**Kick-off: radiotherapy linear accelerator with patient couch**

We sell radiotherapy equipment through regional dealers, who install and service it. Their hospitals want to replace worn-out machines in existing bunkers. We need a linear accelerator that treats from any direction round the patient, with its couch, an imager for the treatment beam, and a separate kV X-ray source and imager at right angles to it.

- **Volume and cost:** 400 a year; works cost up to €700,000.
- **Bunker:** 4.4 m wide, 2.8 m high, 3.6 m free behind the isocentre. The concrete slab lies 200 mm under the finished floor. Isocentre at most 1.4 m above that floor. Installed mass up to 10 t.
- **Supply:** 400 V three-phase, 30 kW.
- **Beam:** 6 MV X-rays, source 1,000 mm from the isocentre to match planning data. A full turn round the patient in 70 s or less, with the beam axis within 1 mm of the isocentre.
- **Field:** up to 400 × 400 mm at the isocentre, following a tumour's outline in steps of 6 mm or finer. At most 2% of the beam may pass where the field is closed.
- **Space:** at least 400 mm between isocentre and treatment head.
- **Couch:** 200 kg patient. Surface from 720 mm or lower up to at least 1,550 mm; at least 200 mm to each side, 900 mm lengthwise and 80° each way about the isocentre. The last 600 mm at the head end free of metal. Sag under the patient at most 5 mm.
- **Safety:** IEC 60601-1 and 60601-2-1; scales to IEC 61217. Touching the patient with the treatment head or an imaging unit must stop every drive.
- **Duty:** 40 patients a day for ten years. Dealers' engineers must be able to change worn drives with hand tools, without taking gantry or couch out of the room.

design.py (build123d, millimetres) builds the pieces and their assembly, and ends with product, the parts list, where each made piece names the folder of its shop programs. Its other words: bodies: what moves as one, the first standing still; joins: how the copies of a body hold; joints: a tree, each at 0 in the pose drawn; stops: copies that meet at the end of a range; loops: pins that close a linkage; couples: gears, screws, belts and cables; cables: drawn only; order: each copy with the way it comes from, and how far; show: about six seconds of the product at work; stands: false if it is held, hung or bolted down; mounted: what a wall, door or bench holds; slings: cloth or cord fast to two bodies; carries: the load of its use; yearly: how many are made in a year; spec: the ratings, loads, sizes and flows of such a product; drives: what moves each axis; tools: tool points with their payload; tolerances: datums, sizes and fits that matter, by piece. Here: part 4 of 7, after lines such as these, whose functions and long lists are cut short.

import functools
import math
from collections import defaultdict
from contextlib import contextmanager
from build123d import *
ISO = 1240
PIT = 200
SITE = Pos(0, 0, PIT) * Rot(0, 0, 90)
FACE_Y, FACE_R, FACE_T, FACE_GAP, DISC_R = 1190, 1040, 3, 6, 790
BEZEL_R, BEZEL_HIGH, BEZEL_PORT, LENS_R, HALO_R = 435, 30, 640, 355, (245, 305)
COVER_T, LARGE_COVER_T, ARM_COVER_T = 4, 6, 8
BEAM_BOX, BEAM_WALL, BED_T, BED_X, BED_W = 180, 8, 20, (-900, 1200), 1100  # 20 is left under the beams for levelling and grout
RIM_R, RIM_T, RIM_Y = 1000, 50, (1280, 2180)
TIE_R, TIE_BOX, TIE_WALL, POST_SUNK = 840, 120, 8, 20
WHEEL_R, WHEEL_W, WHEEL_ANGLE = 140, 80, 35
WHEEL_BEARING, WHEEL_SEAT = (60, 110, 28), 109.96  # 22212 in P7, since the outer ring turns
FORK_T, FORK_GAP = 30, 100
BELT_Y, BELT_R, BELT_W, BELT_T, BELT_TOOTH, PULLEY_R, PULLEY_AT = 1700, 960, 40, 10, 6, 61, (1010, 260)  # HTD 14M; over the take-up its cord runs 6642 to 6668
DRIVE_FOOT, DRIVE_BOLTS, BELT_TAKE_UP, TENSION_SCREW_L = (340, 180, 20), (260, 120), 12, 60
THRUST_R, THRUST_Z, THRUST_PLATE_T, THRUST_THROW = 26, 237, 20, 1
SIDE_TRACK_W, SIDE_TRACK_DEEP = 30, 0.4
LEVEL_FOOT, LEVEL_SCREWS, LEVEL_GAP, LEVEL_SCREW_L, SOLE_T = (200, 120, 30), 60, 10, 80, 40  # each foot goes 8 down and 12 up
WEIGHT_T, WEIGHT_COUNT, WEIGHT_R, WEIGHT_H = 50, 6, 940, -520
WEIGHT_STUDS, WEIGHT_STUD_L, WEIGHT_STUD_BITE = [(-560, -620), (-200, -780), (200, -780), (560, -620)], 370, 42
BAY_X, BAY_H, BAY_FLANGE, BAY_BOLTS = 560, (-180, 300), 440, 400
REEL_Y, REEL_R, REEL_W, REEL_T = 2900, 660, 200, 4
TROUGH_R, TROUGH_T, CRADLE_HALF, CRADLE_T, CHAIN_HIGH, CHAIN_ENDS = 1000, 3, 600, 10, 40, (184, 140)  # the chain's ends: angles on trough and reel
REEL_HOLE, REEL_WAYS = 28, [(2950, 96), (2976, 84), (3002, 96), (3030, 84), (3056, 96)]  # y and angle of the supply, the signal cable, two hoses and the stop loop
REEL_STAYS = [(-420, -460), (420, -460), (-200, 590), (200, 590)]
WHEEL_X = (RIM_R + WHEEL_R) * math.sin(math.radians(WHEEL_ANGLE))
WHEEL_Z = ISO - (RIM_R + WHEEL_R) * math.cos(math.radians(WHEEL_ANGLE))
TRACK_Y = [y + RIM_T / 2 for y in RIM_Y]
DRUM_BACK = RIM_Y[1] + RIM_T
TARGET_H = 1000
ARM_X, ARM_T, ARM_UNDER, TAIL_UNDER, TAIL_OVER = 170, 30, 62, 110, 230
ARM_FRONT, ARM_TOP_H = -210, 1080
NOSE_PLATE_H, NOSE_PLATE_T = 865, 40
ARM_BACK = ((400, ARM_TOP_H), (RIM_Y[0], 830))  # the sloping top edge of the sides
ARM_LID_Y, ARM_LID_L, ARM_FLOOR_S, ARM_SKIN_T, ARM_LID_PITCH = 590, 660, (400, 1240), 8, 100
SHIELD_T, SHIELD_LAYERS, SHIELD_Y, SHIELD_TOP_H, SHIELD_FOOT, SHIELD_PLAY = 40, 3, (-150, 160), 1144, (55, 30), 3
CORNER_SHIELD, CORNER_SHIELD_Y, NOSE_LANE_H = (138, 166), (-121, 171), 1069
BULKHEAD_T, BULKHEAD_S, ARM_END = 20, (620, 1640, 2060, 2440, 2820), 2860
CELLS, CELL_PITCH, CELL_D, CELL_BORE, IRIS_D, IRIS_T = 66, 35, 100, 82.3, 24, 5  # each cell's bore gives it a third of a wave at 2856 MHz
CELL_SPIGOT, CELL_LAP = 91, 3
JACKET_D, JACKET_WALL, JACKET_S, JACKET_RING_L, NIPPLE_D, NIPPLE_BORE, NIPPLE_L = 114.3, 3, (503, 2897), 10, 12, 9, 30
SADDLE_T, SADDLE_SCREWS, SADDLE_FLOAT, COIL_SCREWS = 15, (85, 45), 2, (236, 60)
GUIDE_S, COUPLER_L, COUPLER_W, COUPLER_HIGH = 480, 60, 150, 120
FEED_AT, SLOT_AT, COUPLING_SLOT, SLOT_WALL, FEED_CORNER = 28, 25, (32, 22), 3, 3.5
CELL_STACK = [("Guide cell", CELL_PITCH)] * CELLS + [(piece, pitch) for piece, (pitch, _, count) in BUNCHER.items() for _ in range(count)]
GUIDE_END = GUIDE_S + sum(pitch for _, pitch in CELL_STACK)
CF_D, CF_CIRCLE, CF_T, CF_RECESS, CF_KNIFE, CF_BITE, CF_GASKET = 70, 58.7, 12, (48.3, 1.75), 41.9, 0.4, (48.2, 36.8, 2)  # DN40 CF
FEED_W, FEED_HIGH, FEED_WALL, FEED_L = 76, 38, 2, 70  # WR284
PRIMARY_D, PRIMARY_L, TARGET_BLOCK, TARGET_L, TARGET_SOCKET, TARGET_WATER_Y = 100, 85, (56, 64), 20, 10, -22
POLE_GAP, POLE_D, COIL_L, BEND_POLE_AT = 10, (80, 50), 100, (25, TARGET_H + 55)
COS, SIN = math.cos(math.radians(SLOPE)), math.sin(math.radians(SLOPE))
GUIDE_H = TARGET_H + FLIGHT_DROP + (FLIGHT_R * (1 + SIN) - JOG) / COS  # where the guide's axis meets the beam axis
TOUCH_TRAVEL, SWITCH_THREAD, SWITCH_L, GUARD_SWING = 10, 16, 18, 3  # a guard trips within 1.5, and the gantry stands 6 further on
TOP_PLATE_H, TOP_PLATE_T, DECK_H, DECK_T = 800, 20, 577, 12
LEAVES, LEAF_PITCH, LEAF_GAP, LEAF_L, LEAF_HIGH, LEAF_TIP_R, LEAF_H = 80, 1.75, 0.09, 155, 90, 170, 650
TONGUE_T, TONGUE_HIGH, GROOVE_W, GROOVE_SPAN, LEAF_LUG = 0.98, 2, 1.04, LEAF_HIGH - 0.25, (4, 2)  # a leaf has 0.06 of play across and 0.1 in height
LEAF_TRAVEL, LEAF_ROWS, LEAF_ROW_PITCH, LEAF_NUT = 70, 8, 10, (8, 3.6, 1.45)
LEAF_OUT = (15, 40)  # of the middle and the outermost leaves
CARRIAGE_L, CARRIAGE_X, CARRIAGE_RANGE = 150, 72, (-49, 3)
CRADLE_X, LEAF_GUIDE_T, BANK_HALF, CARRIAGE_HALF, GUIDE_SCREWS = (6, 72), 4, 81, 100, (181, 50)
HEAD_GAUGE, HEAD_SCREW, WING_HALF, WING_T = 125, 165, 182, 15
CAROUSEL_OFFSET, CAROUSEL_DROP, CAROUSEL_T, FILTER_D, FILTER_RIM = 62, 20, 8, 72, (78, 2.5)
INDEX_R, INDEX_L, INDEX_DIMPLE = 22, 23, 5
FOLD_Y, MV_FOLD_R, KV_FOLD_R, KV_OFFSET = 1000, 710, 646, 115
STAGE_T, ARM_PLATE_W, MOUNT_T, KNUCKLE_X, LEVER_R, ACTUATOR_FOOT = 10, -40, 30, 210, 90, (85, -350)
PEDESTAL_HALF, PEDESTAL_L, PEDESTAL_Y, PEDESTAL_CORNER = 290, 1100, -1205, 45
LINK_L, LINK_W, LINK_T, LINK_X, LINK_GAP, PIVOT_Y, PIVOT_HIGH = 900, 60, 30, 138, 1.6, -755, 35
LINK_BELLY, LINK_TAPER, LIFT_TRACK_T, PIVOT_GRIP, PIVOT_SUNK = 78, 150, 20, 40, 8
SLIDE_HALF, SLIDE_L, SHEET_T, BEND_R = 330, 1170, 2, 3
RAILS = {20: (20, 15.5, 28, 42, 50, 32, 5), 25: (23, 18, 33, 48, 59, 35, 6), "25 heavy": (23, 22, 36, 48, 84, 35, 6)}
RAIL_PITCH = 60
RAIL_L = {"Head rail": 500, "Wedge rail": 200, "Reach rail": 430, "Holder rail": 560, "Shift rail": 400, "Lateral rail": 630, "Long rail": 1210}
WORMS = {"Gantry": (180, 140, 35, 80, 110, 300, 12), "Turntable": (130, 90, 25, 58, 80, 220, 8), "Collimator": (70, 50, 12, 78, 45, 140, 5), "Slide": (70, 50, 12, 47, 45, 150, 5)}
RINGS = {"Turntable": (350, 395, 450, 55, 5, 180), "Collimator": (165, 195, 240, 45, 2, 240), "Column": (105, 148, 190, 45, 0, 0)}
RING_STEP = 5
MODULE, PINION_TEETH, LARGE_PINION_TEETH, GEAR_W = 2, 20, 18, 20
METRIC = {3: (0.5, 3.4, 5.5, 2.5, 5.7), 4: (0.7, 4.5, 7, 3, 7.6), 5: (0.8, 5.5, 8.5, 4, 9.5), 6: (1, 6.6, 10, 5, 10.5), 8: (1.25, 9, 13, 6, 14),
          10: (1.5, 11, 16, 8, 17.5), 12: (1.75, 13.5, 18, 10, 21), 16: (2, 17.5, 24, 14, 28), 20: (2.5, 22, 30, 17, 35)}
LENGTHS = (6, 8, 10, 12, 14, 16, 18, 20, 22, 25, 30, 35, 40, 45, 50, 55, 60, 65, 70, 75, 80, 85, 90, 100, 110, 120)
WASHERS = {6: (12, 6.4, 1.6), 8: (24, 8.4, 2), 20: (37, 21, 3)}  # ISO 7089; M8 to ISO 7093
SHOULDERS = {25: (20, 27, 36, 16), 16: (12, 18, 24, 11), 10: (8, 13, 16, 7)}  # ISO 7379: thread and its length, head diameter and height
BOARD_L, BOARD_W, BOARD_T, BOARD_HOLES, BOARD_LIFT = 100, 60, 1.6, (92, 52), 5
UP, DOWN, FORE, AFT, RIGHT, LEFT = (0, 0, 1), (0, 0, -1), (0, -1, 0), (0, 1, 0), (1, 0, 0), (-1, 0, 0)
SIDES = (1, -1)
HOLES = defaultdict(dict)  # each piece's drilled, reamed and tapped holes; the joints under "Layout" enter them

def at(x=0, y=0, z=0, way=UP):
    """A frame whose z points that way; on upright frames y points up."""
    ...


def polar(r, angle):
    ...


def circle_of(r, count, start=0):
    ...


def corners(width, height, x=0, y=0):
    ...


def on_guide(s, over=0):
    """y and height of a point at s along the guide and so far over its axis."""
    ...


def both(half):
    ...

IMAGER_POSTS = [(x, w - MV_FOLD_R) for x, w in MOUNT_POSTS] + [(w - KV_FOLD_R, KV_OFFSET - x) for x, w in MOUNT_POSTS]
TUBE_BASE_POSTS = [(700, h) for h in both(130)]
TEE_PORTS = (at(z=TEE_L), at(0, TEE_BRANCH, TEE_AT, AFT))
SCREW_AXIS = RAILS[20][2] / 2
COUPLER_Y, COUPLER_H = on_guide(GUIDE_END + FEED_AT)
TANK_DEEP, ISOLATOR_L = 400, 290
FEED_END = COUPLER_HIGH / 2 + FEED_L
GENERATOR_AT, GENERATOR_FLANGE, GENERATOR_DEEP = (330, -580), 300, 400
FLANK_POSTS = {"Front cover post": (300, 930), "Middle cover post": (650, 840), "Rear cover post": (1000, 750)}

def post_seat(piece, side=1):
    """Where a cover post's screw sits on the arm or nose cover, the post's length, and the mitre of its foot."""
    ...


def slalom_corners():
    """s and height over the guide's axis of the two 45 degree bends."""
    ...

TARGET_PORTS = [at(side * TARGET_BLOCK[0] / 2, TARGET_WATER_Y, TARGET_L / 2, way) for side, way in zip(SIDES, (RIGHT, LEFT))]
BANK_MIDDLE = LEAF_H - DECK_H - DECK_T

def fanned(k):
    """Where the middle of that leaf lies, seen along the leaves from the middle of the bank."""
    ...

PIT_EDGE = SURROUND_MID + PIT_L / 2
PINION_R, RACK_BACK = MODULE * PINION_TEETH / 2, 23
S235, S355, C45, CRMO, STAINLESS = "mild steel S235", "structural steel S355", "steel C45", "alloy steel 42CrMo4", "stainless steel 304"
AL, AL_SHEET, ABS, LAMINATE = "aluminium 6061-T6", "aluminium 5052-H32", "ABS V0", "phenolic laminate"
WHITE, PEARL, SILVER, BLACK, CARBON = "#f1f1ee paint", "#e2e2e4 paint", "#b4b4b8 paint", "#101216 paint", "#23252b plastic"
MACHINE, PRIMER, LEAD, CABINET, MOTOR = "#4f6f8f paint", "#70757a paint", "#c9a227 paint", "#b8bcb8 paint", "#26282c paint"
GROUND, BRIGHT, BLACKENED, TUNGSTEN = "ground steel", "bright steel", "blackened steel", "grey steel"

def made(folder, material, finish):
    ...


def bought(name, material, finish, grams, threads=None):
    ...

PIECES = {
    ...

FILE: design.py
    "Leaf A": made("leaf_a", STAINLESS, TUNGSTEN),
    "Leaf B": made("leaf_b", STAINLESS, TUNGSTEN),
    "Leaf C": made("leaf_c", STAINLESS, TUNGSTEN),
    "Leaf D": made("leaf_d", STAINLESS, TUNGSTEN),
    "Pinion": made("pinion", C45, BRIGHT),
    "Turntable pinion": made("turntable_pinion", C45, BRIGHT),
    "Driver board": made("driver_board", "FR4", "#1c6b38 plastic"),
    "Imager mount": made("imager_mount", S235, PRIMER),
    "Imager cheek": made("imager_cheek", S235, PRIMER),
    "Actuator lug": made("actuator_lug", S235, PRIMER),
    "Housing post": made("housing_post", S235, PRIMER),
    "Imager arm": made("imager_arm", S355, PRIMER),
    "Fold box": made("fold_box", S355, PRIMER),
    "Arm rib": made("arm_rib", S355, PRIMER),
    "Arm knuckle": made("arm_knuckle", S355, PRIMER),
    "Fold lever": made("fold_lever", S355, PRIMER),
    "Reach plate": made("reach_plate", AL, "aluminium"),
    "Panel holder": made("panel_holder", AL, "aluminium"),
    "Panel back": made("panel_back", AL, PEARL),
    "Lid post": made("lid_post", AL, "aluminium"),
    "Bar sleeve": made("bar_sleeve", AL, "aluminium"),
    "Tube bar": made("tube_bar", "hardened shaft steel", "chrome"),
    "Bar stop": made("bar_stop", AL, "aluminium"),
    "Bar tie": made("bar_tie", S235, PRIMER),
    "Tube yoke": made("tube_yoke", AL, "aluminium"),
    "Tube guard": made("tube_guard", "stainless spring steel 301", "stainless steel"),
    "Cassette holder": made("cassette_holder", AL, "aluminium"),
    "Cassette": made("cassette", S235, SILVER),
    "Small field cassette": made("small_field_cassette", S235, SILVER),
    "Large field cassette": made("large_field_cassette", S235, SILVER),
    "Filter cassette": made("filter_cassette", AL, "aluminium"),
    "Pot magnet": bought("neodymium pot magnet 13 x 4.5, 25 N", "steel", GROUND, 4.5),
    "Cassette handle": bought("bow handle, 106 between holes", "PA6", "#b8babd plastic", 20),
    "Pit floor": made("pit_floor", S235, PRIMER),
    "Pit side": made("pit_side", S235, PRIMER),
    "Pit end": made("pit_end", S235, PRIMER),
    "Stool beam": made("stool_beam", S355, PRIMER),
    "Stool plate": made("stool_plate", S355, PRIMER),
    "Turntable drive plate": made("turntable_drive_plate", S355, PRIMER),
    "Turntable drive rail": made("turntable_drive_rail", S235, PRIMER),
    "Pit post": made("pit_post", S235, PRIMER),
    "Surround post": made("surround_post", S235, PRIMER),
    "Right floor surround": made("right_floor_surround", S235, "#94735a paint"),
    "Left floor surround": made("left_floor_surround", S235, "#94735a paint"),
    "Floor trim": made("floor_trim", STAINLESS, "stainless steel"),
    "Floor seal": bought("lip seal strip 9.5 x 5, NBR, 2080 long", "rubber", "black rubber", 110),
    "Turntable disc": made("turntable_disc", S355, PRIMER),
    "Turntable skin": made("turntable_skin", STAINLESS, "stainless steel"),
    "Foot pad": made("foot_pad", S355, PRIMER),
    "Foot plate": made("foot_plate", S355, PRIMER),
    "Foot rib": made("foot_rib", S355, PRIMER),
    "Foot post": made("foot_post", S235, PRIMER),
    "Column dog": made("column_dog", S355, BRIGHT),
    "Lock socket": made("lock_socket", S355, PRIMER),
    "Pedestal plate": made("pedestal_plate", S355, WHITE),
    "Pedestal kerb": made("pedestal_kerb", S355, WHITE),
    "Lower inner link": made("lower_inner_link", S355, MACHINE),
    "Lower outer link": made("lower_outer_link", S355, MACHINE),
    "Upper inner link": made("upper_inner_link", S355, MACHINE),
    "Upper outer link": made("upper_outer_link", S355, MACHINE),
    "Lower lug": made("lower_lug", S355, MACHINE),
    "Upper lug": made("upper_lug", S355, MACHINE),
    "Lower track": made("lower_track", S355, MACHINE),
    "Upper track": made("upper_track", S355, MACHINE),
    "Roller axle": made("roller_axle", S355, BRIGHT),
    "Link tie": made("link_tie", S355, MACHINE),
    "Torsion box": made("torsion_box", S355, MACHINE),
    "Roller flange": made("roller_flange", "phosphor bronze", "bronze"),
    "Jack pin": made("jack_pin", "hardened shaft steel", GROUND),
    "Pin keeper": made("pin_keeper", S355, BRIGHT),
    "Jack spacer": made("jack_spacer", AL, "aluminium"),
    "Push tube": made("push_tube", S355, MACHINE),
    "Jack eye": made("jack_eye", S355, MACHINE),
    "Jack bush": bought("wrapped plain bush 50 x 55 x 60, PTFE-lined bronze", "bronze", "bronze", 190),
    "Lift deck": made("lift_deck", S355, WHITE),
    "Cross frame": made("cross_frame", AL, "aluminium"),
    "Pad bracket": made("pad_bracket", AL, "aluminium"),
    "Lateral rack": made("lateral_rack", C45, BRIGHT),
    "Long rack": made("long_rack", C45, BRIGHT),
    "Cross plate": made("cross_plate", AL, WHITE),
    "Long plate": made("long_plate", AL, BLACK),
    "Top beam": made("top_beam", AL, "aluminium"),
    "Slide stop": made("slide_stop", S355, BRIGHT),
    "Control pad": made("control_pad", ABS, WHITE),
    "Pad neck": made("pad_neck", AL, WHITE),
    "Pad floor": made("pad_floor", AL, WHITE),
    "Fascia post": made("fascia_post", S235, PRIMER),
    "Fascia head rail": made("fascia_head_rail", S235, BLACK),
    "Fascia bow": made("fascia_bow", S235, PRIMER),
    "Fascia top rail": made("fascia_top_rail", S235, PRIMER),
    "Fascia sill": made("fascia_sill", S235, PRIMER),
    "Fascia stay": made("fascia_stay", S235, PRIMER),
    "Handset cradle": made("handset_cradle", S235, "#d9dadb paint"),
    "Handset hook": made("handset_hook", S235, "#d9dadb paint"),
}


# ======== Layout: every copy with its body, its fastening and its step in the order of assembly
PLACES, PLACE_OF, BODY_OF = defaultdict(list), {}, {}
JOINS, JOINTS, LOOPS, COUPLES, DRIVES, STOPS, TOOLS, CABLES = [], [], [], [], [], [], [], []
REAMED_TOGETHER = set()
BENCH = [[]]  # the steps of the product, and of the groups that are being built aside
CLEAR, LIFT_IN = 3000, 700


def point(frame, x=0, y=0, z=0, site=SITE):
    return [round(v, 4) for v in (site * frame * Pos(x, y, z)).position]


def heading(frame, way=UP, site=SITE):
    return [round(v, 6) for v in (site * frame * Pos(*way)).position - (site * frame).position]


def place(piece, body, frame):
    PLACES[piece].append(SITE * frame)
    copy = f"{piece}-{len(PLACES[piece])}"
    PLACE_OF[copy], BODY_OF[copy] = frame, body
    return copy


def put(names, frame, way=UP):
    """One step of the order. way is where it comes from, in that frame, or a list of moves from its place outward."""
    if isinstance(way, list):
        BENCH[-1].append({"put": list(names), "path": [heading(frame, move) for move in way]})
    else:
        BENCH[-1].append({"put": list(names), "from": heading(frame, way), "travel": CLEAR if heading(frame, way)[2] > -0.9 else LIFT_IN})


def fit(piece, body, frame, way=UP, **joins):
    """Places one copy in a step of its own, and joins it: weld=copy, press=copy, glue=[copies]."""
    copy = place(piece, body, frame)
    put([copy], frame, way)
    for kind, others in joins.items():
        JOINS.extend([copy, other, kind] for other in ([others] if isinstance(others, str) else others))
    return copy


def fit_all(piece, body, frames, way=UP, **joins):
    """Places copies that don't touch each other in one step."""
    names = [place(piece, body, frame) for frame in frames]
    put(names, frames[0], way)
    JOINS.extend([copy, other, kind] for kind, other in joins.items() for copy in names)
    return names


@contextmanager
def group(name, frame=Pos(), way=UP):
    BENCH.append([])
    yield
    steps = BENCH.pop()
    BENCH[-1].append({"group": name, "steps": steps})
    put(["@" + name], frame, way)


def spread(frame, spots, z=0):
    return [frame * Pos(u, v, z) for u, v in spots]


def bore(copy, frame, d, depth, tap=0, tap_depth=0, ream=False, countersink=0):
    """Enters a hole into the piece's series; it starts at the frame and runs against its z."""
    own = PLACE_OF[copy].inverse() * frame
    key = (d, tap, *(round(v + 0.0013, 1) for v in point(own, z=0 if countersink or 0 < tap_depth < depth else -depth / 2, site=Pos())))
    hole = {"at": point(own, site=Pos()), "along": heading(own, DOWN, Pos()), "d": d, "depth": depth, "tap": tap, "tap_depth": tap_depth, "ream": ream, "countersink": countersink}
    series = HOLES[copy.rpartition("-")[0]]
    series[key] = max(series.get(key, hole), hole, key=lambda entry: entry["depth"])


def thread(copy, frame, d, bite, wall=0):
    """A tapped hole: through a wall, or blind with room under the screw's tip and under the tap."""
    pitch = METRIC[d][0]
    if "bought" in PIECES[copy.rpartition("-")[0]]:
        wall = wall or bite + 1
    core = round(round((d - pitch) * 10 + 0.01) / 10, 1)
    bore(copy, frame, core, wall or bite + 4 * pitch, d, wall or bite + 2 * pitch)


def bolts(d, seats, grip, through, into, wall=0, kind="Cap", sink=0, bite=0, access=None, curved=0, clear=8, aside=None, washer=False):
    """Screws on those seats, through copies that are grip thick together, into one that is tapped.

    wall: it is tapped through that thickness. sink: the head lies below the face, in a bought piece's counterbore of that depth or in a
    countersink. access: (copy, gap, thickness) of a plate that the driver passes.
    All go in with medium threadlocker; on plastic covers they are tightened to 1 N m only, and from M6 they bear on a washer.
    """
    through = [through] if isinstance(through, str) else through
    if sink and "bought" not in PIECES[through[0].rpartition("-")[0]]:
        kind, sink = "Countersunk", 0
    if washer or kind == "Button" and d == 6 and PIECES[through[0].rpartition("-")[0]]["material"] in (ABS, "acrylic"):
        for seat in seats:
            fit(f"Washer M{d}", BODY_OF[into], seat, [(0, 0, 25)])
        seats, grip = [seat * Pos(0, 0, WASHERS[d][2]) for seat in seats], grip + WASHERS[d][2]
    length = max(l for l in LENGTHS if l <= grip - sink + (bite or min(wall or 99, 1.8 * d)) + 0.01)
    for seat in seats:
        for k, copy in enumerate(through):
            bore(copy, seat * Pos(0, 0, curved), METRIC[d][1], grip + 2 * curved, countersink=round(2.24 * d, 2) if kind == "Countersunk" and k == 0 else 0)
        if sink:
            bore(through[0], seat, METRIC[d][2] + 1, sink)
        if access:
            bore(access[0], seat * Pos(0, 0, access[1] + access[2]), METRIC[d][2] + 2.5, access[2])
        thread(into, seat * Pos(0, 0, -grip), d, length + sink - grip, wall)
    piece, frames = f"{kind} screw M{d}x{length}", [seat * Pos(0, 0, -sink) for seat in seats]
    way = [(0, 0, length + sink + clear + (sum(access[1:]) if access else 0)), *([(*aside, 0)] if aside else [])]
    if all(heading(seat) == heading(seats[0]) for seat in seats):
        return fit_all(piece, BODY_OF[into], frames, way)
    return [fit(piece, BODY_OF[into], frame, way) for frame in frames]


def dowels(d, seats, grip, through, into, length):
    """Pins that are driven through one copy into the next, in holes that are reamed together once the two are aligned."""
    REAMED_TOGETHER.add((through.rpartition("-")[0], into.rpartition("-")[0]))
    for seat in seats:
        bore(through, seat, d, grip, ream=True)
        bore(into, seat * Pos(0, 0, -grip), d, length / 2 + 3, ream=True)
    fit_all(f"Dowel {d}x{length}", BODY_OF[into], [seat * Pos(0, 0, -grip - length / 2) for seat in seats], [(0, 0, grip + length / 2 + 5)], press=into)


def joint(name, kind, on, frame, way=UP, span=None, **words):
    """The joint that moves the body of the same name."""
    JOINTS.append({"name": name, "type": kind, "on": on, "moves": name, "at": point(frame), "axis": heading(frame, way), **({"range": list(span)} if span else {}), **words})
    return name


def drive(name, by, rated, speed, peak=2, brake=True):
    DRIVES.append({"joint": name, "by": list(by), "rated": rated, "peak": peak * rated, "speed": speed, "brake": brake})


def bush(frame, copy, thick=LINK_T):
    """A flanged bush in a link or cheek; the frame lies on the face of its partner."""
    bore(copy, frame * Pos(0, 0, LINK_GAP + thick), 28, thick, ream=True)
    fit("Pivot bush", BODY_OF[copy], frame, [(0, 0, -25), (0, 400, 0)], press=copy)


def pivot(frame, into, thick=LINK_T):
    """The screw's shoulder stands in a fitted seat, which takes the shear off its thread."""
    seat = frame * Pos(0, 0, -PIVOT_SUNK)
    thread(into, frame, SHOULDERS[25][0], thick, thick)
    bore(into, frame, 25, PIVOT_SUNK, ream=True)
    fit("Pivot screw", BODY_OF[into], seat)


def slewing_ring(size, frame, seat, moves, d, count, wall=0, bite=0):
    bore_r, race, _, high, _, _ = RINGS[size]
    inner, outer = place(f"{size} inner ring", BODY_OF[seat], frame), place(f"{size} outer ring", moves, frame)
    put([inner, outer], frame)
    bolts(d, spread(frame, circle_of((bore_r + race) / 2, count, 180 / count), high - RING_STEP), high - RING_STEP, inner, seat, wall, sink=d + 1, bite=bite)
    return inner, outer


def gearmotor(size, name, frame, seat, thick, way=DOWN):
    """A worm gearmotor on the back of a plate; its shaft is a body of its own."""
    side, *_, d = WORMS[size]
    case, shaft = place(f"{size} gearmotor", BODY_OF[seat], frame), place(f"{size} drive shaft", joint(name, "hinge", BODY_OF[seat], frame), frame)
    put([case, shaft], frame, way)
    bolts(d, spread(frame, corners(0.76 * side, 0.76 * side), thick), thick, seat, case, kind="Cap" if size == "Slide" else "Countersunk", bite={"Gantry": 25, "Collimator": 10, "Turntable": 20}.get(size, 0))
    return case, shaft


def rails(piece, size, frame, spots, seat, wall=0, beams=()):
    """beams: the screws pass through the seat's wall and hold in these."""
    _, high, _, _, _, _, d = RAILS[size]
    length = RAIL_L[piece]
    count = (length - 20) // RAIL_PITCH + 1
    names = fit_all(piece, BODY_OF[seat], spread(frame, spots))
    for n, copy in enumerate(names):
        seats, sink = spread(PLACE_OF[copy], [((k - (count - 1) / 2) * RAIL_PITCH, 0) for k in range(count)], high), high - 7 - (size != 20) * 2
        if beams:
            bolts(d, seats, high + wall, [copy, seat], beams[n], sink=sink, bite=16)
        else:
            bolts(d, seats, high, copy, seat, wall, sink=sink)
    return names


def blocks(piece, body, frame, spots, way=RIGHT, off_at=0):
    """off_at: where they are lowered in line with their rail, if there is no room beyond."""
    return [fit(piece, body, frame * Pos(u, v), [(off_at - u, 0, 0), (0, 0, 300)] if off_at else way) for u, v in sorted(spots)]

def block_screws(names, size, through, thick, **words):
    _, _, high, _, _, pitch, d = RAILS[size]
    for copy in names:
        bolts(d, spread(PLACE_OF[copy], [(0, v) for v in both(pitch / 2)], high + thick), thick, through, copy, bite=d + 2, **words)


def screw_drive(size, name, frame, seat, nut_body, nut_at, ratio, speed=42):
    """A servo with ball screw and nut along the frame's x. ratio: degrees of the screw for a millimetre of the joint."""
    spindle = joint(f"{name} screw", "hinge", BODY_OF[seat], frame * Pos(0, 0, SCREW_AXIS), RIGHT)
    servo, screw, nut = place("Screw servo", BODY_OF[seat], frame), place(f"{size} ball screw", spindle, frame), place("Ball nut", nut_body, frame * Pos(nut_at, 0))
    put([servo, screw, nut], frame)
    wall = SEAT_T[seat.rpartition("-")[0]]
    bolts(5, spread(frame, [(-32, -5), (-32, 35)], 6), 6, servo, seat, wall, bite=8)
    near, far = sorted(nut_at - end * ratio / abs(ratio) for end in next(entry["range"] for entry in JOINTS if entry["name"] == name))
    stops = spread(frame, [(u, 0) for u in (near - 20, far + 20) if u > 0])  # the nut runs against these heads, or against the servo
    for stop in stops:
        thread(seat, stop, 6, 8, wall)
    fit_all("Cap screw M6x8", BODY_OF[seat], stops, [(0, 0, 40)])
    BENCH[-1].insert(-2, BENCH[-1].pop())
    COUPLES.append({"follows": spindle, "drive": name, "ratio": ratio, "between": [screw, nut], "unit": True})
    drive(name, [servo, screw], 500, speed)
    return nut


def nut_screws(nut, through, thick, **words):
    bolts(4, spread(PLACE_OF[nut], [(u, 0) for u in both(9)], 2 * SCREW_AXIS + thick), thick, through, nut, bite=7, **words)


def board(frame, seat, wall):
    spots = corners(*BOARD_HOLES)
    fit_all("Board spacer", BODY_OF[seat], spread(frame, spots))
    copy = fit("Driver board", BODY_OF[seat], frame * Pos(0, 0, BOARD_LIFT))
    bolts(3, spread(frame, spots, BOARD_LIFT + BOARD_T), BOARD_LIFT + BOARD_T, copy, seat, wall)


def earth(copy, frame, wall):
    """A stud of its own for the protective conductor."""
    bolts(6, [frame * Pos(0, 0, 2)], 2, fit("Earth lug", BODY_OF[copy], frame, [(0, 0, 60)]), copy, wall)


def touch_guard(name, seats, posts, cover=0):
    """Sprung switches in the ends of those posts; their plungers carry the guard, which is a body of its own. cover: what they clamp under their collars."""
    on = BODY_OF[posts[0]]
    cases, plungers = [place("Touch switch", on, seat) for seat in seats], [place("Touch plunger", name, seat) for seat in seats]
    for seat, post, *pair in zip(seats, posts, cases, plungers):
        thread(post, seat * Pos(0, 0, -cover), SWITCH_THREAD, SWITCH_L - cover)
        bore(post, seat * at(12.5, 0, -SWITCH_L - 4, RIGHT), 5, 25)  # way for the lead
        put(pair, seat, [(0, 0, 60)])
    joint(name, "slide", on, seats[0], DOWN, (0, TOUCH_TRAVEL), holds_by=[cases[0], plungers[0]])
    STOPS.extend({"joint": name, "at": end, "between": [plungers[0], cases[0]]} for end in (0, TOUCH_TRAVEL))
    return plungers


def junction_box(frame, seat, wall=0):
    bolts(4, spread(frame, circle_of(33, 2), 3), 3, fit("Junction box", BODY_OF[seat], frame, [(0, 0, 60)]), seat, wall, bite=9)


def sockets(sheet, seats):
    for seat in seats:
        bore(sheet, seat, 20.5, SHEET_T)
    fit_all("Couch socket", BODY_OF[sheet], seats)
    fit_all("Socket nut", BODY_OF[sheet], [seat * Pos(0, 0, -SHEET_T - 4) for seat in seats], DOWN)


SEAT_T = {"Head deck": DECK_T, "Head top plate": TOP_PLATE_T, "Imager arm": STAGE_T, "Reach plate": STAGE_T, "Panel back": 8}
ROOM, GANTRY = Pos(), Pos(0, 0, ISO)
GUIDE = GANTRY * Location(Plane((0, 0, GUIDE_H), LEFT, (0, COS, -SIN)))
MV_ARM = GANTRY * Pos(0, FOLD_Y, -MV_FOLD_R)
KV_ARM = GANTRY * Rot(0, 90, 0) * Pos(-KV_OFFSET, FOLD_Y, -KV_FOLD_R)
COUCH = Pos(0, PEDESTAL_Y, 0)
HALF_TURNS = (Rot(0, 0, 0), Rot(0, 0, 180))


def face(y, way=FORE):
    """A frame across the gantry's axis."""
    return GANTRY * at(y=y, way=way)


def outward(side):
    return RIGHT if side > 0 else LEFT


def beside(side, x, thick):
    """Where a plate that lies from x outward on that side starts, seen along +x."""
    return x if side > 0 else -x - thick


def lay_base():
    """Four jack screws aim the drum's axis at the turntable's; the base is then screwed down, grouted and tied to the pit."""
    soles = fit_all("Sole plate", "base", [at(x, sum(TRACK_Y) / 2, -PIT) for x in both(WHEEL_X)])
    for y in both(150):
        bore(soles[0], PLACE_OF[soles[0]] * Pos(0, y, SOLE_T), 24, SOLE_T)
    beams = fit_all("Base beam", "base", [at(BED_X[0], y, -BEAM_BOX / 2, RIGHT) for y in TRACK_Y], AFT)
    feet = [fit_all("Levelling foot", "base", [at(x, y + side * (BEAM_BOX + LEVEL_FOOT[1]) / 2, SOLE_T + LEVEL_GAP - PIT) for x in both(WHEEL_X)], weld=beam) for side, y, beam in zip(SIDES, TRACK_Y, beams)]
    bed = fit("Base plate", "base", at(sum(BED_X) / 2, sum(TRACK_Y) / 2), weld=beams)
    for pair in feet:
        for foot, sole in zip(pair, soles):
            seat = PLACE_OF[foot] * Pos(0, 0, LEVEL_FOOT[2])
            thread(foot, seat, 20, LEVEL_FOOT[2], LEVEL_FOOT[2])
            fit("Nut M20", "base", seat, [(0, 0, 300)])
            fit("Levelling screw", "base", PLACE_OF[foot] * Pos(0, 0, LEVEL_SCREW_L - LEVEL_GAP), [(0, 0, 300)])
            bolts(20, spread(seat, circle_of(LEVEL_SCREWS, 2)), LEVEL_FOOT[2] + LEVEL_GAP, [], sole, SOLE_T, washer=True)
            for spot in spread(seat, circle_of(LEVEL_SCREWS, 2)):
                bore(foot, spot, 25, LEVEL_FOOT[2])
            for x in (0, *both(LEVEL_SCREWS)):
                bore(bed, at(seat.position.X + x, seat.position.Y, BED_T), 40, BED_T)
    for x in both(400):
        fit("Pit tie", "base", at(x, (TRACK_Y[0] - BEAM_BOX / 2 + PIT_EDGE) / 2, -BEAM_BOX / 2 - 15), outward(x), weld=[beams[0], "Pit end-1"])
    hubs = [at(x, y, WHEEL_Z, way) for y, way in zip(TRACK_Y, (FORE, AFT)) for x in both(WHEEL_X)]
    forks = [fit_all("Wheel fork", "base", [hub * Pos(0, 0, z) for z in (FORK_GAP / 2, -FORK_GAP / 2 - FORK_T)], AFT, weld=bed) for hub in hubs]
    pedestal = fit("Thrust pedestal", "base", at(-85, TRACK_Y[1], (THRUST_Z - THRUST_PLATE_T + BED_T) / 2, RIGHT), AFT, weld=bed)
    shelf = fit("Thrust plate", "base", at(-25, TRACK_Y[1], THRUST_Z - THRUST_PLATE_T), weld=pedestal)
    output = at(PULLEY_AT[0], BELT_Y + BELT_W + 6 + FORK_T, PULLEY_AT[1], FORE)
    sole = at(PULLEY_AT[0], output.position.Y - FORK_T / 2, BED_T)
    tensioner = fit("Tension block", "base", sole * Pos(-DRIVE_FOOT[0] / 2 - 27.5, 0), weld=bed)
    with group("drive stand"):
        foot = fit("Drive foot", "base", sole)
        bracket = fit("Drive bracket", "base", output, AFT, weld=foot)
    thread(tensioner, sole * at(-DRIVE_FOOT[0] / 2 - 40, 0, 12, LEFT), 12, 25, 25)
    fit("Tension screw", "base", sole * at(-DRIVE_FOOT[0] / 2 - TENSION_SCREW_L, 0, 12, LEFT), [(0, 0, 70)])  # set to 4 kN in each run of the belt
    bolts(16, spread(sole, corners(*DRIVE_BOLTS), DRIVE_FOOT[2]), DRIVE_FOOT[2], [], bed, BED_T)
    earth(bed, at(-860, 2280, BED_T) * Rot(0, 0, 180), BED_T)
    for k, (hub, pair) in enumerate(zip(hubs, forks)):
        body = joint(f"wheel {k + 1}", "hinge", "base", hub)
        with group(body):
            wheel = fit("Support wheel", body, hub * Pos(0, 0, -WHEEL_W / 2))
            for end in (hub, hub * Rot(180, 0, 0)):
                seat = end * Pos(0, 0, WHEEL_W / 2 - 2 - WHEEL_BEARING[2])
                inner, outer = place("Wheel bearing inner", "base", seat), place("Wheel bearing outer", body, seat)
                put([inner, outer], seat)
                JOINS.append([outer, wheel, "press"])
                fit("Wheel spacer", "base", seat * Pos(0, 0, WHEEL_BEARING[2]))
        head = hub * Pos(0, 0, FORK_GAP / 2 + FORK_T)
        for fork in pair:
            bore(fork, PLACE_OF[fork] * Pos(0, 0, FORK_T), WHEEL_BEARING[0], FORK_T, ream=True)
        axle = fit("Wheel axle", "base", head)
        bolts(8, spread(head, circle_of(44, 3, 30), 12), 12, axle, pair[0], FORK_T, bite=18)
        COUPLES.append({"follows": body, "drive": "gantry", "between": [wheel, "Front rim-1" if k < 2 else "Rear rim-1"], "friction": True})
    for x in both(60):
        seat = at(x, TRACK_Y[0], BED_T)
        bolts(6, spread(seat, [(-35, 0), (35, 0)], 8), 8, fit("Drum sensor", "base", seat), bed, BED_T)
    motor = gearmotor("Gantry", "gantry pulley", output, bracket, FORK_T, [(0, 0, -100), (0, CLEAR, 0)])
    pulley = fit("Belt pulley", "gantry pulley", output * Pos(0, 0, FORK_T + 6), glue=motor[1])
    COUPLES.append({"follows": "gantry pulley", "drive": "gantry", "between": [pulley, "Belt ring-1"], "belt": "Drum belt-1"})  # teeth on the pulley, 260 degrees of friction on the ring
    drive("gantry", motor, 3000, 6, 1.6)
    for k, y in enumerate(both(RIM_T / 2 - SIDE_TRACK_DEEP + THRUST_R + 0.05)):  # each is turned back 1 while the drum is lowered
        seat = at(0, TRACK_Y[1] + y, THRUST_Z)
        bore(shelf, seat * Pos(THRUST_THROW, 0), 24, THRUST_PLATE_T, ream=True)
        put([place("Thrust roller stud", "base", seat), place("Thrust roller", joint(f"thrust roller {k + 1}", "hinge", "base", seat), seat)], seat)
        for piece, drop in (("Thrust roller spacer", THRUST_PLATE_T), ("Thrust roller nut", THRUST_PLATE_T + 8)):
            fit(piece, "base", seat * at(z=-drop, way=DOWN), [(0, 0, 30), (200, 0, 0)])
    fit("Terminal cabinet", "base", at(-1450, 2700))
    fit("Cooling unit", "base", at(1450, 2700))


RING_POSTS = [polar(970, angle) for angle in (58, 4, -35, -84)]
DISC_POSTS = [polar(DISC_R - 25, angle) for angle in (55, 50, 0, -80)]
LENS_POSTS = circle_of(LENS_R - 17, 4, 45)


def lay_drum():
    joint("gantry", "hinge", "base", face(TRACK_Y[0]), DOWN, both(182.5))
    front = face(RIM_Y[0])
    with group("drum"):
        rim_copy = fit("Front rim", "gantry", face(RIM_Y[0] + RIM_T))
        ties = fit_all("Drum tie", "gantry", [face(RIM_Y[1]) * Rot(0, 0, angle) * Pos(TIE_R, 0) for angle in range(30, 360, 60)], DOWN, weld=rim_copy)
        fit("Belt ring", "gantry", face(BELT_Y + (BELT_W + RIM_T) / 2), DOWN, weld=ties)
        rear = fit("Rear rim", "gantry", face(DRUM_BACK), DOWN, weld=ties)
        fit_all("Reel stay", "gantry", spread(face(DRUM_BACK, AFT), REEL_STAYS), weld=rear)
        spots = [(side * x, h) for side in SIDES for x, h in RING_POSTS + DISC_POSTS] + LENS_POSTS
        for seat in spread(front, spots + TUBE_BASE_POSTS):
            bore(rim_copy, seat, 20.1, POST_SUNK)
        posts = dict(zip(spots, fit_all("Face post", "gantry", spread(front, spots, -POST_SUNK), weld=rim_copy)))
        fit_all("Imager post", "gantry", spread(front, IMAGER_POSTS), weld=rim_copy)
        fit_all("Tube base post", "gantry", spread(front, TUBE_BASE_POSTS, -POST_SUNK), weld=rim_copy)
    BENCH[-1].append({"put": [place("Drum belt", "base", face(BELT_Y + BELT_W))], "in_place": "wound"})
    return posts


NIPPLE_S = (JACKET_S[0] + 22, JACKET_S[1] - 22)


def flange_screws(port, through, tee):
    for x, y in circle_of(CF_CIRCLE / 2, 6):
        bolts(6, [port * Pos(x, y, CF_T)], CF_T, through, tee, CF_T, aside=(x, y))


def seal_on(piece, port, tee):
    fit("Copper gasket", "gantry", port)
    flange_screws(port, fit(piece, "gantry", port, [(0, 0, 20), (300, 0, 0)]), tee)


def lay_coupler(piece, frame, beam_hole):
    """A coupler with its feed and its stainless tee, which carries the knife edges."""
    coupler, feed, back = fit(piece, "gantry", frame), frame * at(0, COUPLER_HIGH / 2, -FEED_AT, AFT), frame * Rot(0, 180, 0) * Pos(0, 0, COUPLER_L)
    bore(coupler, back, beam_hole, COUPLER_L - CELL_PITCH)
    tube = fit("Feed guide", "gantry", feed, braze=fit("Feed collar", "gantry", feed, braze=coupler))
    fit("Feed flange", "gantry", feed * Pos(0, 0, FEED_L - CF_T), braze=tube)
    return coupler, fit("Pumping tee", "gantry", back * Rot(0, 0, -90 * (piece == "Input coupler")), braze=coupler)


def lay_guide(anchor, bulkheads):
    """The guide is built and tuned on the bench with its coils on it, lowered into the arm and aimed there."""
    starts = [GUIDE_S + sum(pitch for _, pitch in CELL_STACK[:k]) for k in range(len(CELL_STACK))]
    *cells, gun_cell = [(piece, "gantry", GUIDE * Pos(0, 0, s)) for (piece, _), s in zip(CELL_STACK, starts)]
    with group("guide", GUIDE, AFT):
        for first in range(0, len(cells), 14):
            with group(f"guide length {first // 14 + 1}", GUIDE):
                if not first:
                    nose, front_tee = lay_coupler("Guide nose", GUIDE * Pos(0, 0, GUIDE_S), IRIS_D)
                    last = nose
                for k, spot in enumerate(cells[first:first + 14]):
                    last = fit(*spot, **{"solder" if first and not k else "braze": last})
        rings = [fit("Jacket ring", "gantry", GUIDE * Pos(0, 0, s), solder=on) for s, on in ((JACKET_S[0], "Guide cell-1"), (JACKET_S[1] - JACKET_RING_L, last))]
        jacket = fit("Water jacket", "gantry", GUIDE * Pos(0, 0, JACKET_S[0]), solder=rings)
        coils = [fit("Steering coil" if k < 2 else "Focus coil", "gantry", GUIDE * Pos(0, 0, s) * Rot(0, 180, 0), DOWN) for k, s in enumerate(BULKHEAD_S)]
        nipples = [GUIDE * at(0, JACKET_D / 2, s, AFT) for s in NIPPLE_S]
        for seat in nipples:
            bore(jacket, seat, NIPPLE_D, JACKET_WALL + 2)
        fit_all("Hose nipple", "gantry", nipples, [(0, 0, 15), (200, 0, 0)], solder=jacket)
        with group("gun end", GUIDE):
            coupler, rear_tee = lay_coupler("Input coupler", GUIDE * Pos(0, 0, GUIDE_END) * Rot(0, 180, 0) * Rot(0, 0, -90), 12)
            iris = fit("Iris disc", "gantry", GUIDE * Pos(0, 0, GUIDE_END - CELL_LAP), DOWN, braze=coupler)
            fit(*gun_cell, DOWN, braze=[iris, coupler], solder=last)
        seal_on("Ion pump", PLACE_OF[front_tee] * TEE_PORTS[1], front_tee)
        seal_on("Electron gun", PLACE_OF[rear_tee] * TEE_PORTS[0], rear_tee)
        feed = PLACE_OF["Feed flange-1"] * Pos(0, 0, CF_T)
        load = fit("Water load", "gantry", feed, [(0, 0, 10), (300, 0, 0)])
        for spot in circle_of(60, 4, 45):
            bolts(6, spread(feed, [spot], 12), 12, load, "Feed flange-1", CF_T, bite=10, aside=(spot[0], 0))
    for s, coil, bulkhead in zip(BULKHEAD_S, coils, bulkheads):
        bolts(8, spread(GUIDE, corners(*COIL_SCREWS), s + BULKHEAD_T), BULKHEAD_T, bulkhead, coil, 15, sink=9, aside=(0, 400))
    seats = spread(PLACE_OF[nose] * Rot(0, 180, 0), corners(128, 50), COUPLER_L)
    bolts(8, seats, COUPLER_L, [], anchor, BULKHEAD_T, washer=True)
    for seat in seats:
        bore(nose, seat, 8 + 2 * SADDLE_FLOAT, COUPLER_L)
    for k in (1, 4):
        for side, turn in zip(SIDES, HALF_TURNS):
            frame = GUIDE * Pos(0, 0, BULKHEAD_S[k] + BULKHEAD_T) * turn
            saddle = fit("Guide saddle", "gantry", frame, [(JACKET_D / 2, 0, 0), (0, side * 600, 0)])
            seats = spread(frame, [(SADDLE_SCREWS[0], v) for v in both(SADDLE_SCREWS[1])], SADDLE_T)
            bolts(8, seats, SADDLE_T, [], bulkheads[k], BULKHEAD_T, aside=(0, side * 400), washer=True)
            for seat in seats:
                bore(saddle, seat, 8 + 2 * SADDLE_FLOAT, SADDLE_T)
    return front_tee, rear_tee


def lay_arm_lid(sides):
    """It goes on once the guide is in; a dowel at each corner takes the shear."""
    (y, h), end = ARM_BACK
    slope = math.atan2(end[1] - h, end[0] - y)
    seat = GANTRY * Pos(0, ARM_LID_Y, h + (ARM_LID_Y - y) * math.tan(slope)) * Rot(math.degrees(slope), 0, 0) * Pos(0, ARM_LID_L / 2)
    lid = fit("Arm lid", "gantry", seat)
    for side, plate_copy in zip(SIDES, sides):
        x = side * (ARM_X + ARM_T / 2)
        bolts(10, spread(seat, [(x, k * ARM_LID_PITCH) for k in range(-3, 4)], ARM_SKIN_T), ARM_SKIN_T, lid, plate_copy, bite=22)
        dowels(8, spread(seat, [(x, v) for v in both(2.5 * ARM_LID_PITCH)], ARM_SKIN_T), ARM_SKIN_T, lid, plate_copy, 30)


def shield_layers(piece):
    """Sets a shield's layers side by side on the nose plate; gives each with the x of its middle."""
    middles = [(k - (SHIELD_LAYERS - 1) / 2) * SHIELD_T for k in range(SHIELD_LAYERS)]
    return [(fit(piece, "gantry", GANTRY * at(x - SHIELD_T / 2, way=RIGHT), AFT), x) for x in middles]


def lay_arm():
    top = NOSE_PLATE_H + NOSE_PLATE_T
    with group("beam arm", GUIDE, DOWN):
        nose = fit("Nose plate", "gantry", GANTRY * at(z=NOSE_PLATE_H))
        sides = fit_all("Arm side", "gantry", [GANTRY * at(beside(side, ARM_X, ARM_T), way=RIGHT) for side in SIDES], AFT, weld=nose)
        bulkheads = [fit("Bulkhead", "gantry", GUIDE * Pos(0, 0, s), AFT, weld=sides) for s in BULKHEAD_S]
        anchor = fit("Guide anchor", "gantry", GUIDE * Pos(0, 0, GUIDE_S), AFT, weld=sides)
        fit("Arm floor", "gantry", GUIDE * at(0, -ARM_UNDER, sum(ARM_FLOOR_S) / 2, FORE), weld=[*sides, anchor, bulkheads[0]])
        flanges = [fit("Arm flange", "gantry", face(RIM_Y[0]) * Pos(side * (ARM_X + ARM_T + 60), 590), outward(side), weld=plate_copy) for side, plate_copy in zip(SIDES, sides)]
        for side, plate_copy in zip(SIDES, sides):
            fit_posts = (GANTRY * post_seat(piece, side)[0] * Pos(0, 0, -ARM_COVER_T - 0.1) for piece in FLANK_POSTS)
            for piece, seat in zip(FLANK_POSTS, fit_posts):
                fit(piece, "gantry", seat, weld=plate_copy)
        front_tee, rear_tee = lay_guide(anchor, bulkheads)
        lay_arm_lid(sides)
    for side, flange, plate_copy in zip(SIDES, flanges, sides):
        bolts(20, spread(PLACE_OF[flange], [(side * 15, h) for h in range(-200, 201, 100)], ARM_T), ARM_T, flange, "Front rim-1", RIM_T, bite=45)
        dowels(16, [PLACE_OF[flange] * Pos(side * 15, 50, ARM_T)], ARM_T, flange, "Front rim-1", 50)
        seat = GANTRY * at(side * (ARM_X + ARM_T + 35), DRUM_BACK, 150, AFT) * Rot(0, 0, 90 - 90 * side)
        cleat = fit("Arm cleat", "gantry", seat)
        bolts(20, spread(seat, [(0, h) for h in (-105, 0, 105)], 70), 70, cleat, "Rear rim-1", RIM_T)
        bolts(20, [GANTRY * at(side * (ARM_X + ARM_T + 70), DRUM_BACK + 35, 150 + h, outward(side)) for h in both(52)], 70, cleat, plate_copy, ARM_T, washer=True)
    seal_on("Ion pump", PLACE_OF[rear_tee] * TEE_PORTS[1], rear_tee)
    seats, stack = spread(face(DRUM_BACK, AFT), WEIGHT_STUDS), WEIGHT_COUNT * WEIGHT_T
    fit_all("Weight stud", "gantry", [seat * Pos(0, 0, -WEIGHT_STUD_BITE) for seat in seats])
    weights = [fit("Counterweight", "gantry", face(DRUM_BACK + k * WEIGHT_T, AFT)) for k in range(WEIGHT_COUNT)]
    for seat in seats:
        thread("Rear rim-1", seat, 20, WEIGHT_STUD_BITE, RIM_T)
        bore(weights[0], seat * Pos(0, 0, WEIGHT_T), METRIC[20][1], WEIGHT_T)
    for piece, high in (("Washer M20", stack), ("Nut M20", stack + WASHERS[20][2])):
        fit_all(piece, "gantry", [seat * Pos(0, 0, high) for seat in seats])

    seat = GANTRY * at(z=top)
    primary = fit("Primary collimator", "gantry", seat)
    bolts(6, spread(seat * Rot(180, 0, 0), circle_of(43, 3, 30), NOSE_PLATE_T), NOSE_PLATE_T, nose, primary, kind="Countersunk")
    dowels(6, spread(seat * Rot(180, 0, 0), circle_of(41.5, 2), NOSE_PLATE_T), NOSE_PLATE_T, nose, primary, 30)
    for layer, x in shield_layers("Rear shield"):
        bolts(8, [GANTRY * at(x, y, NOSE_PLATE_H, DOWN) for y in (100, 145)], NOSE_PLATE_T, nose, layer, kind="Countersunk", bite=20)
    port = PLACE_OF[front_tee] * TEE_PORTS[0]
    fit("Copper gasket", "gantry", port, [(0, 0, 25), (0, 600, 0)])
    with group("flight tube", GUIDE, [(0, 0, -25), (0, 600, 0)]):
        tube = fit("Flight tube", "gantry", GANTRY * at(z=TARGET_H))
        flange = fit("Flight flange", "gantry", port, DOWN, braze=tube)
        target = fit("Target", "gantry", seat * Pos(0, 0, PRIMARY_L), DOWN, braze=tube)
        for mouth in TARGET_PORTS:
            fit("Hose nipple", "gantry", PLACE_OF[target] * mouth, solder=target)
    flange_screws(port, flange, front_tee)
    bore(target, PLACE_OF[target] * TARGET_PORTS[0], NIPPLE_BORE, TARGET_BLOCK[0])
    bolts(6, spread(PLACE_OF[target], circle_of(19, 2), TARGET_L), TARGET_L, target, primary, kind="Countersunk")
    dowels(4, spread(PLACE_OF[target], [(x, 18) for x in both(14)], TARGET_L), TARGET_L, target, primary, 16)
    centres = [BEND_POLE_AT, *(on_guide(*corner) for corner in slalom_corners())]
    for side, plate_copy in zip(SIDES, sides):
        for k, (y, h) in reversed(list(enumerate(centres))):
            size, seat = "Slalom" if k else "Bend", GANTRY * at(side * POLE_GAP, y, h, outward(side))
            with group(f"magnet pole {k + 1} {'right' if side > 0 else 'left'}"):
                pole = fit(f"{size} pole", "gantry", seat)
                fit(f"{size} coil", "gantry", seat * Pos(0, 0, ARM_X - POLE_GAP - COIL_L - 8), glue=pole)
            bolts(10, [seat * Pos(0, 0, ARM_X + ARM_T - POLE_GAP)], ARM_T, plate_copy, pole, kind="Countersunk")
        seat = GANTRY * at(side * (ARM_X + ARM_T), 25, top + 90, outward(side))
        bolts(12, spread(seat, [(-185, 45), (185, 45)], 70), 70, fit("Side shield", "gantry", seat), plate_copy, ARM_T, sink=13)

    down = GANTRY * at(0, -CAROUSEL_OFFSET, top, DOWN)
    case, shaft = place("Carousel gearmotor", "gantry", down), place("Carousel shaft", joint("filter carousel", "hinge", "gantry", down, span=both(180)), down)
    put([case, shaft], down, DOWN)
    bore(nose, down * Pos(0, 0, NOSE_PLATE_T), 10, NOSE_PLATE_T)
    bolts(4, spread(GANTRY * at(0, -CAROUSEL_OFFSET, top), circle_of(21, 2), 4), 4, case, nose, bite=8)
    hub = GANTRY * at(0, -CAROUSEL_OFFSET, NOSE_PLATE_H - CAROUSEL_DROP)
    dimples, gap = spread(hub, circle_of(INDEX_R, 4, 45), CAROUSEL_T), CAROUSEL_DROP - CAROUSEL_T
    thread(nose, dimples[2] * at(z=gap, way=DOWN), 10, INDEX_L - gap)
    fit("Index plunger", "gantry", dimples[2], DOWN)  # it centres each port on the beam, within the gearmotor's backlash
    with group("filter carousel", way=DOWN):
        disc = fit("Filter carousel", "filter carousel", hub, glue=shaft)
        bore(disc, hub * Pos(0, 0, CAROUSEL_T), 8, CAROUSEL_T, ream=True)
        for port in spread(hub, circle_of(CAROUSEL_OFFSET, 4), CAROUSEL_T):
            bore(disc, port, FILTER_D, CAROUSEL_T)
        for dimple in dimples:
            bore(disc, dimple, 2.5, CAROUSEL_T, countersink=INDEX_DIMPLE)
        for angle in (90, 180, 270):  # each is centred on the beam within its play; two screw heads clamp its rim, outside the beam
            port = hub * Rot(0, 0, angle) * Pos(CAROUSEL_OFFSET, 0)
            fit("Flattening filter", "filter carousel", port, DOWN)
            bolts(5, spread(port * Rot(180, 0, 0), circle_of(FILTER_RIM[0] / 2 + 2.8, 2, 90), FILTER_RIM[1]), FILTER_RIM[1], [], disc, CAROUSEL_T, "Button", bite=10)
    drive("filter carousel", [case, shaft], 1, 30)
    for layer, x in shield_layers("Top shield"):
        bolts(10, [GANTRY * at(x, SHIELD_Y[0] - y, top + SHIELD_FOOT[1]) for y in (14, 40)], SHIELD_FOOT[1], layer, nose, clear=250)
    for side, turn, plate_copy in zip(SIDES, HALF_TURNS, sides):
        for y in CORNER_SHIELD_Y:
            seat = GANTRY * at(side * (ARM_X + ARM_T - CORNER_SHIELD[0] / 2), y, ARM_TOP_H) * turn
            bolts(12, spread(seat, [((CORNER_SHIELD[0] - ARM_T) / 2, v) for v in both(45)], SHIELD_T), SHIELD_T, fit("Corner shield", "gantry", seat), plate_copy, sink=13)

    output = GANTRY * at(0, -RINGS["Collimator"][2] - PINION_R, top, DOWN)
    motor = gearmotor("Collimator", "collimator pinion", output, nose, NOSE_PLATE_T)
    bore(nose, output * Pos(0, 0, NOSE_PLATE_T), 20, NOSE_PLATE_T)
    gear = fit("Pinion", "collimator pinion", output * Pos(0, 0, WORMS["Collimator"][3] - GEAR_W), glue=motor[1])
    COUPLES.append({"follows": "collimator pinion", "drive": "collimator", "ratio": RINGS["Collimator"][5] / PINION_TEETH, "between": [gear, "Collimator outer ring-1"]})
    drive("collimator", motor, 110, 12)
    seat = face(ARM_FRONT) * Pos(0, ARM_TOP_H - 58)
    with group("front shield", way=FORE):
        shield = fit("Front shield", "gantry", seat)
        for side in SIDES:
            fit("Nose post", "gantry", GANTRY * post_seat("Nose post", side)[0] * Pos(0, 0, -ARM_COVER_T - 0.1), weld=shield)
    for side, plate_copy in zip(SIDES, sides):
        bolts(12, spread(seat, [(side * (ARM_X + ARM_T / 2), h) for h in (-25, 40)], 50), 50, shield, plate_copy, bite=15)


def lay_power():
    rear = face(DRUM_BACK, AFT)
    for piece, x, h in (("Pulse transformer", -BAY_X, BAY_H[0]), ("Modulator", BAY_X, BAY_H[0]), ("Control rack", -BAY_X, BAY_H[1]), ("Control rack", BAY_X, BAY_H[1])):
        seat = rear * Pos(x, h)
        bolts(16, spread(seat, corners(BAY_BOLTS, BAY_BOLTS), 10), 10, fit(piece, "gantry", seat), "Rear rim-1", RIM_T, bite=30)
    seat = rear * Pos(BAY_X - 90, BAY_H[0], TANK_DEEP)
    thyratron = fit("Thyratron", "gantry", seat)
    bolts(6, spread(seat, circle_of(82, 4, 45), 6), 6, thyratron, "Modulator-1", bite=12)
    port = GUIDE * at(-FEED_END, 0, GUIDE_END + FEED_AT, LEFT)
    isolator = fit("Isolator", "gantry", port)
    for spot in circle_of(60, 4, 45):
        bolts(6, spread(port, [spot], 12), 12, isolator, "Feed flange-2", CF_T, bite=10, aside=spot)
    seat = rear * Pos(-BAY_X, COUPLER_H, TANK_DEEP)
    magnetron = fit("Magnetron", "gantry", seat)
    bolts(10, spread(seat, corners(174, 230), 12), 12, magnetron, "Pulse transformer-1")
    for spot in circle_of(60, 4, 45):
        bolts(6, spread(port * at(z=ISOLATOR_L, way=DOWN), [spot], 12), 12, isolator, magnetron, 10, aside=(2 * spot[0], 0))
    seat = face(RIM_Y[1]) * Pos(*GENERATOR_AT)
    generator = fit("kV generator", "gantry", seat, [(0, 0, 20), (120, 580, 0), (CLEAR, 0, 0)])
    for x, h in corners(264, 240):
        bolts(12, [seat * Pos(x, h, 10)], 10, generator, "Rear rim-1", aside=(x / 3, 0))
    earth("Rear rim-1", rear * Pos(-BAY_X, 660) * Rot(0, 0, -90), 0)
    seat = face(REEL_Y, AFT)
    middle = face(REEL_Y + REEL_T + REEL_W / 2)

    def chain_end(frame, sheet, thick):
        bracket = fit("Chain bracket", BODY_OF[sheet], frame, [(0, 0, 150)])
        for u in both(82):
            bolts(6, [frame * Rot(180, 0, 0) * Pos(u, 0, thick)], thick, sheet, bracket, bite=9, curved=1, clear=80)

    with group("cable reel", way=AFT):
        flange = fit("Reel flange", "gantry", seat)
        band = fit("Reel band", "gantry", seat * Pos(0, 0, REEL_T), weld=flange)
        fit("Reel flange", "gantry", seat * Pos(0, 0, REEL_T + REEL_W), weld=band)
        chain_end(middle * Rot(0, 0, CHAIN_ENDS[1]) * Pos(REEL_R, 0) * Rot(0, 90, 0), band, REEL_T + 0.1)
    with group("chain trough", way=AFT):
        feet = fit_all("Trough foot", "base", [at(x, middle.position.Y, -PIT) for x in both(CRADLE_HALF - 200)])
        cradles = [fit("Trough cradle", "base", middle * Pos(0, 0, z - CRADLE_T / 2), AFT, weld=feet) for z in both(REEL_W / 2 - CRADLE_T)]
        trough = fit("Chain trough", "base", seat, AFT, weld=cradles)
        chain_end(middle * Rot(0, 0, CHAIN_ENDS[0]) * Pos(TROUGH_R - 0.12, 0) * Rot(0, -90, 0), trough, TROUGH_T + 0.12)
    for k, (x, h) in enumerate(REEL_STAYS):
        bolts(12, [seat * Pos(x, h, REEL_T)], REEL_T, flange, f"Reel stay-{k + 1}", bite=26, aside=(-x / 6, -h / 6))
    for y, angle in REEL_WAYS:
        hole = face(y) * Rot(0, 0, angle) * at(REEL_R, way=RIGHT)
        bore(band, hole * Pos(0, 0, 1), REEL_HOLE, REEL_T + 3)
        fit("Reel grommet", "gantry", hole, [(0, 0, 100)], press=band)

def lay_leaf_bank(name, frame, deck):
    """One carriage with its eighty leaves and their motors; the frame's x points away from the beam. Both banks lean the same way."""
    carriage = joint(f"leaf carriage {name}", "slide", "collimator", frame, RIGHT, CARRIAGE_RANGE)
    origin, side, middle = frame * Pos(CARRIAGE_X, 0), 1 if name == "A" else -1, sum(CRADLE_X) / 2
    runners = blocks("Rail block", carriage, origin, [(middle, v) for v in both(HEAD_GAUGE)])
    nut = screw_drive("Head", carriage, frame * Pos(35, HEAD_SCREW), deck, carriage, CARRIAGE_X + middle - 35, -180, speed=10.5)

    def across(x, way=outward(side)):
        return origin * at(x, 0, BANK_MIDDLE, way)

    body = fit("Leaf carriage", carriage, origin)
    block_screws(runners, 20, body, WING_T)
    nut_screws(nut, body, WING_T)
    front, rear = fit_all("Leaf guide", carriage, [across(CRADLE_X[0] - LEAF_GUIDE_T / 2), across(CRADLE_X[1] + LEAF_GUIDE_T / 2)], AFT)
    bolts(5, spread(across(CRADLE_X[0], LEFT), corners(*GUIDE_SCREWS), LEAF_GUIDE_T), LEAF_GUIDE_T, front, body)
    bolts(5, spread(across(CRADLE_X[1], RIGHT), circle_of(GUIDE_SCREWS[0] / 2, 2), LEAF_GUIDE_T), LEAF_GUIDE_T, rear, body)
    motors = []
    for k in range(LEAVES):
        row = k % LEAF_ROWS - (LEAF_ROWS - 1) / 2
        out = round(LEAF_OUT[0] + (LEAF_OUT[1] - LEAF_OUT[0]) * ((2 * k + 1) / LEAVES - 1) ** 2)
        plane = across(CARRIAGE_L) * fanned(k) * Rot(0, -90 * side, 0)  # x along the leaf toward the motor plate, y toward the target
        slide = joint(f"leaf {name}{k + 1}", "slide", carriage, plane * Pos(middle - CARRIAGE_L, 0), RIGHT, (out - LEAF_TRAVEL, out))
        screw = plane * Pos(0, row * LEAF_ROW_PITCH) * Rot(0, -90, 0)
        with group(slide, plane, [(LEAF_L, 0, 0), (0, 600, 0)]):
            blade = fit("Leaf " + "ABCD"[int(abs(row))], slide, plane * Pos(-out - LEAF_L, 0))
            leaf_nut = fit("Leaf nut", slide, screw * Pos(0, 0, out + LEAF_LUG[0]), RIGHT, glue=blade)
        motors.append(place("Leaf motor", carriage, screw * Pos(0, 0, -8)))
        drive(slide, [motors[-1], leaf_nut], 15, 12, brake=False)
    back, reach = across(CARRIAGE_L, RIGHT), CARRIAGE_L - CRADLE_X[1]
    fit_all("Motor plate spacer", carriage, spread(back, corners(*GUIDE_SCREWS), LEAF_GUIDE_T - reach))
    motor_plate = fit("Leaf motor plate", carriage, across(CARRIAGE_L + 4 - 4 * side), AFT)
    bolts(5, spread(back, corners(*GUIDE_SCREWS), 8), reach + 8, [], body)
    for seat in spread(back, corners(*GUIDE_SCREWS), 8):
        bore(motor_plate, seat, METRIC[5][1], 8)
    for motor in motors:
        thread(motor_plate, PLACE_OF[motor] * Rot(180, 0, 0), 5, 6, 8)
    put(motors, frame, RIGHT)
    bolts(4, spread(back, circle_of(CARRIAGE_HALF - 8, 2), 58), 50, fit("Leaf socket block", carriage, back * Pos(0, 0, 8)), motor_plate, 8)
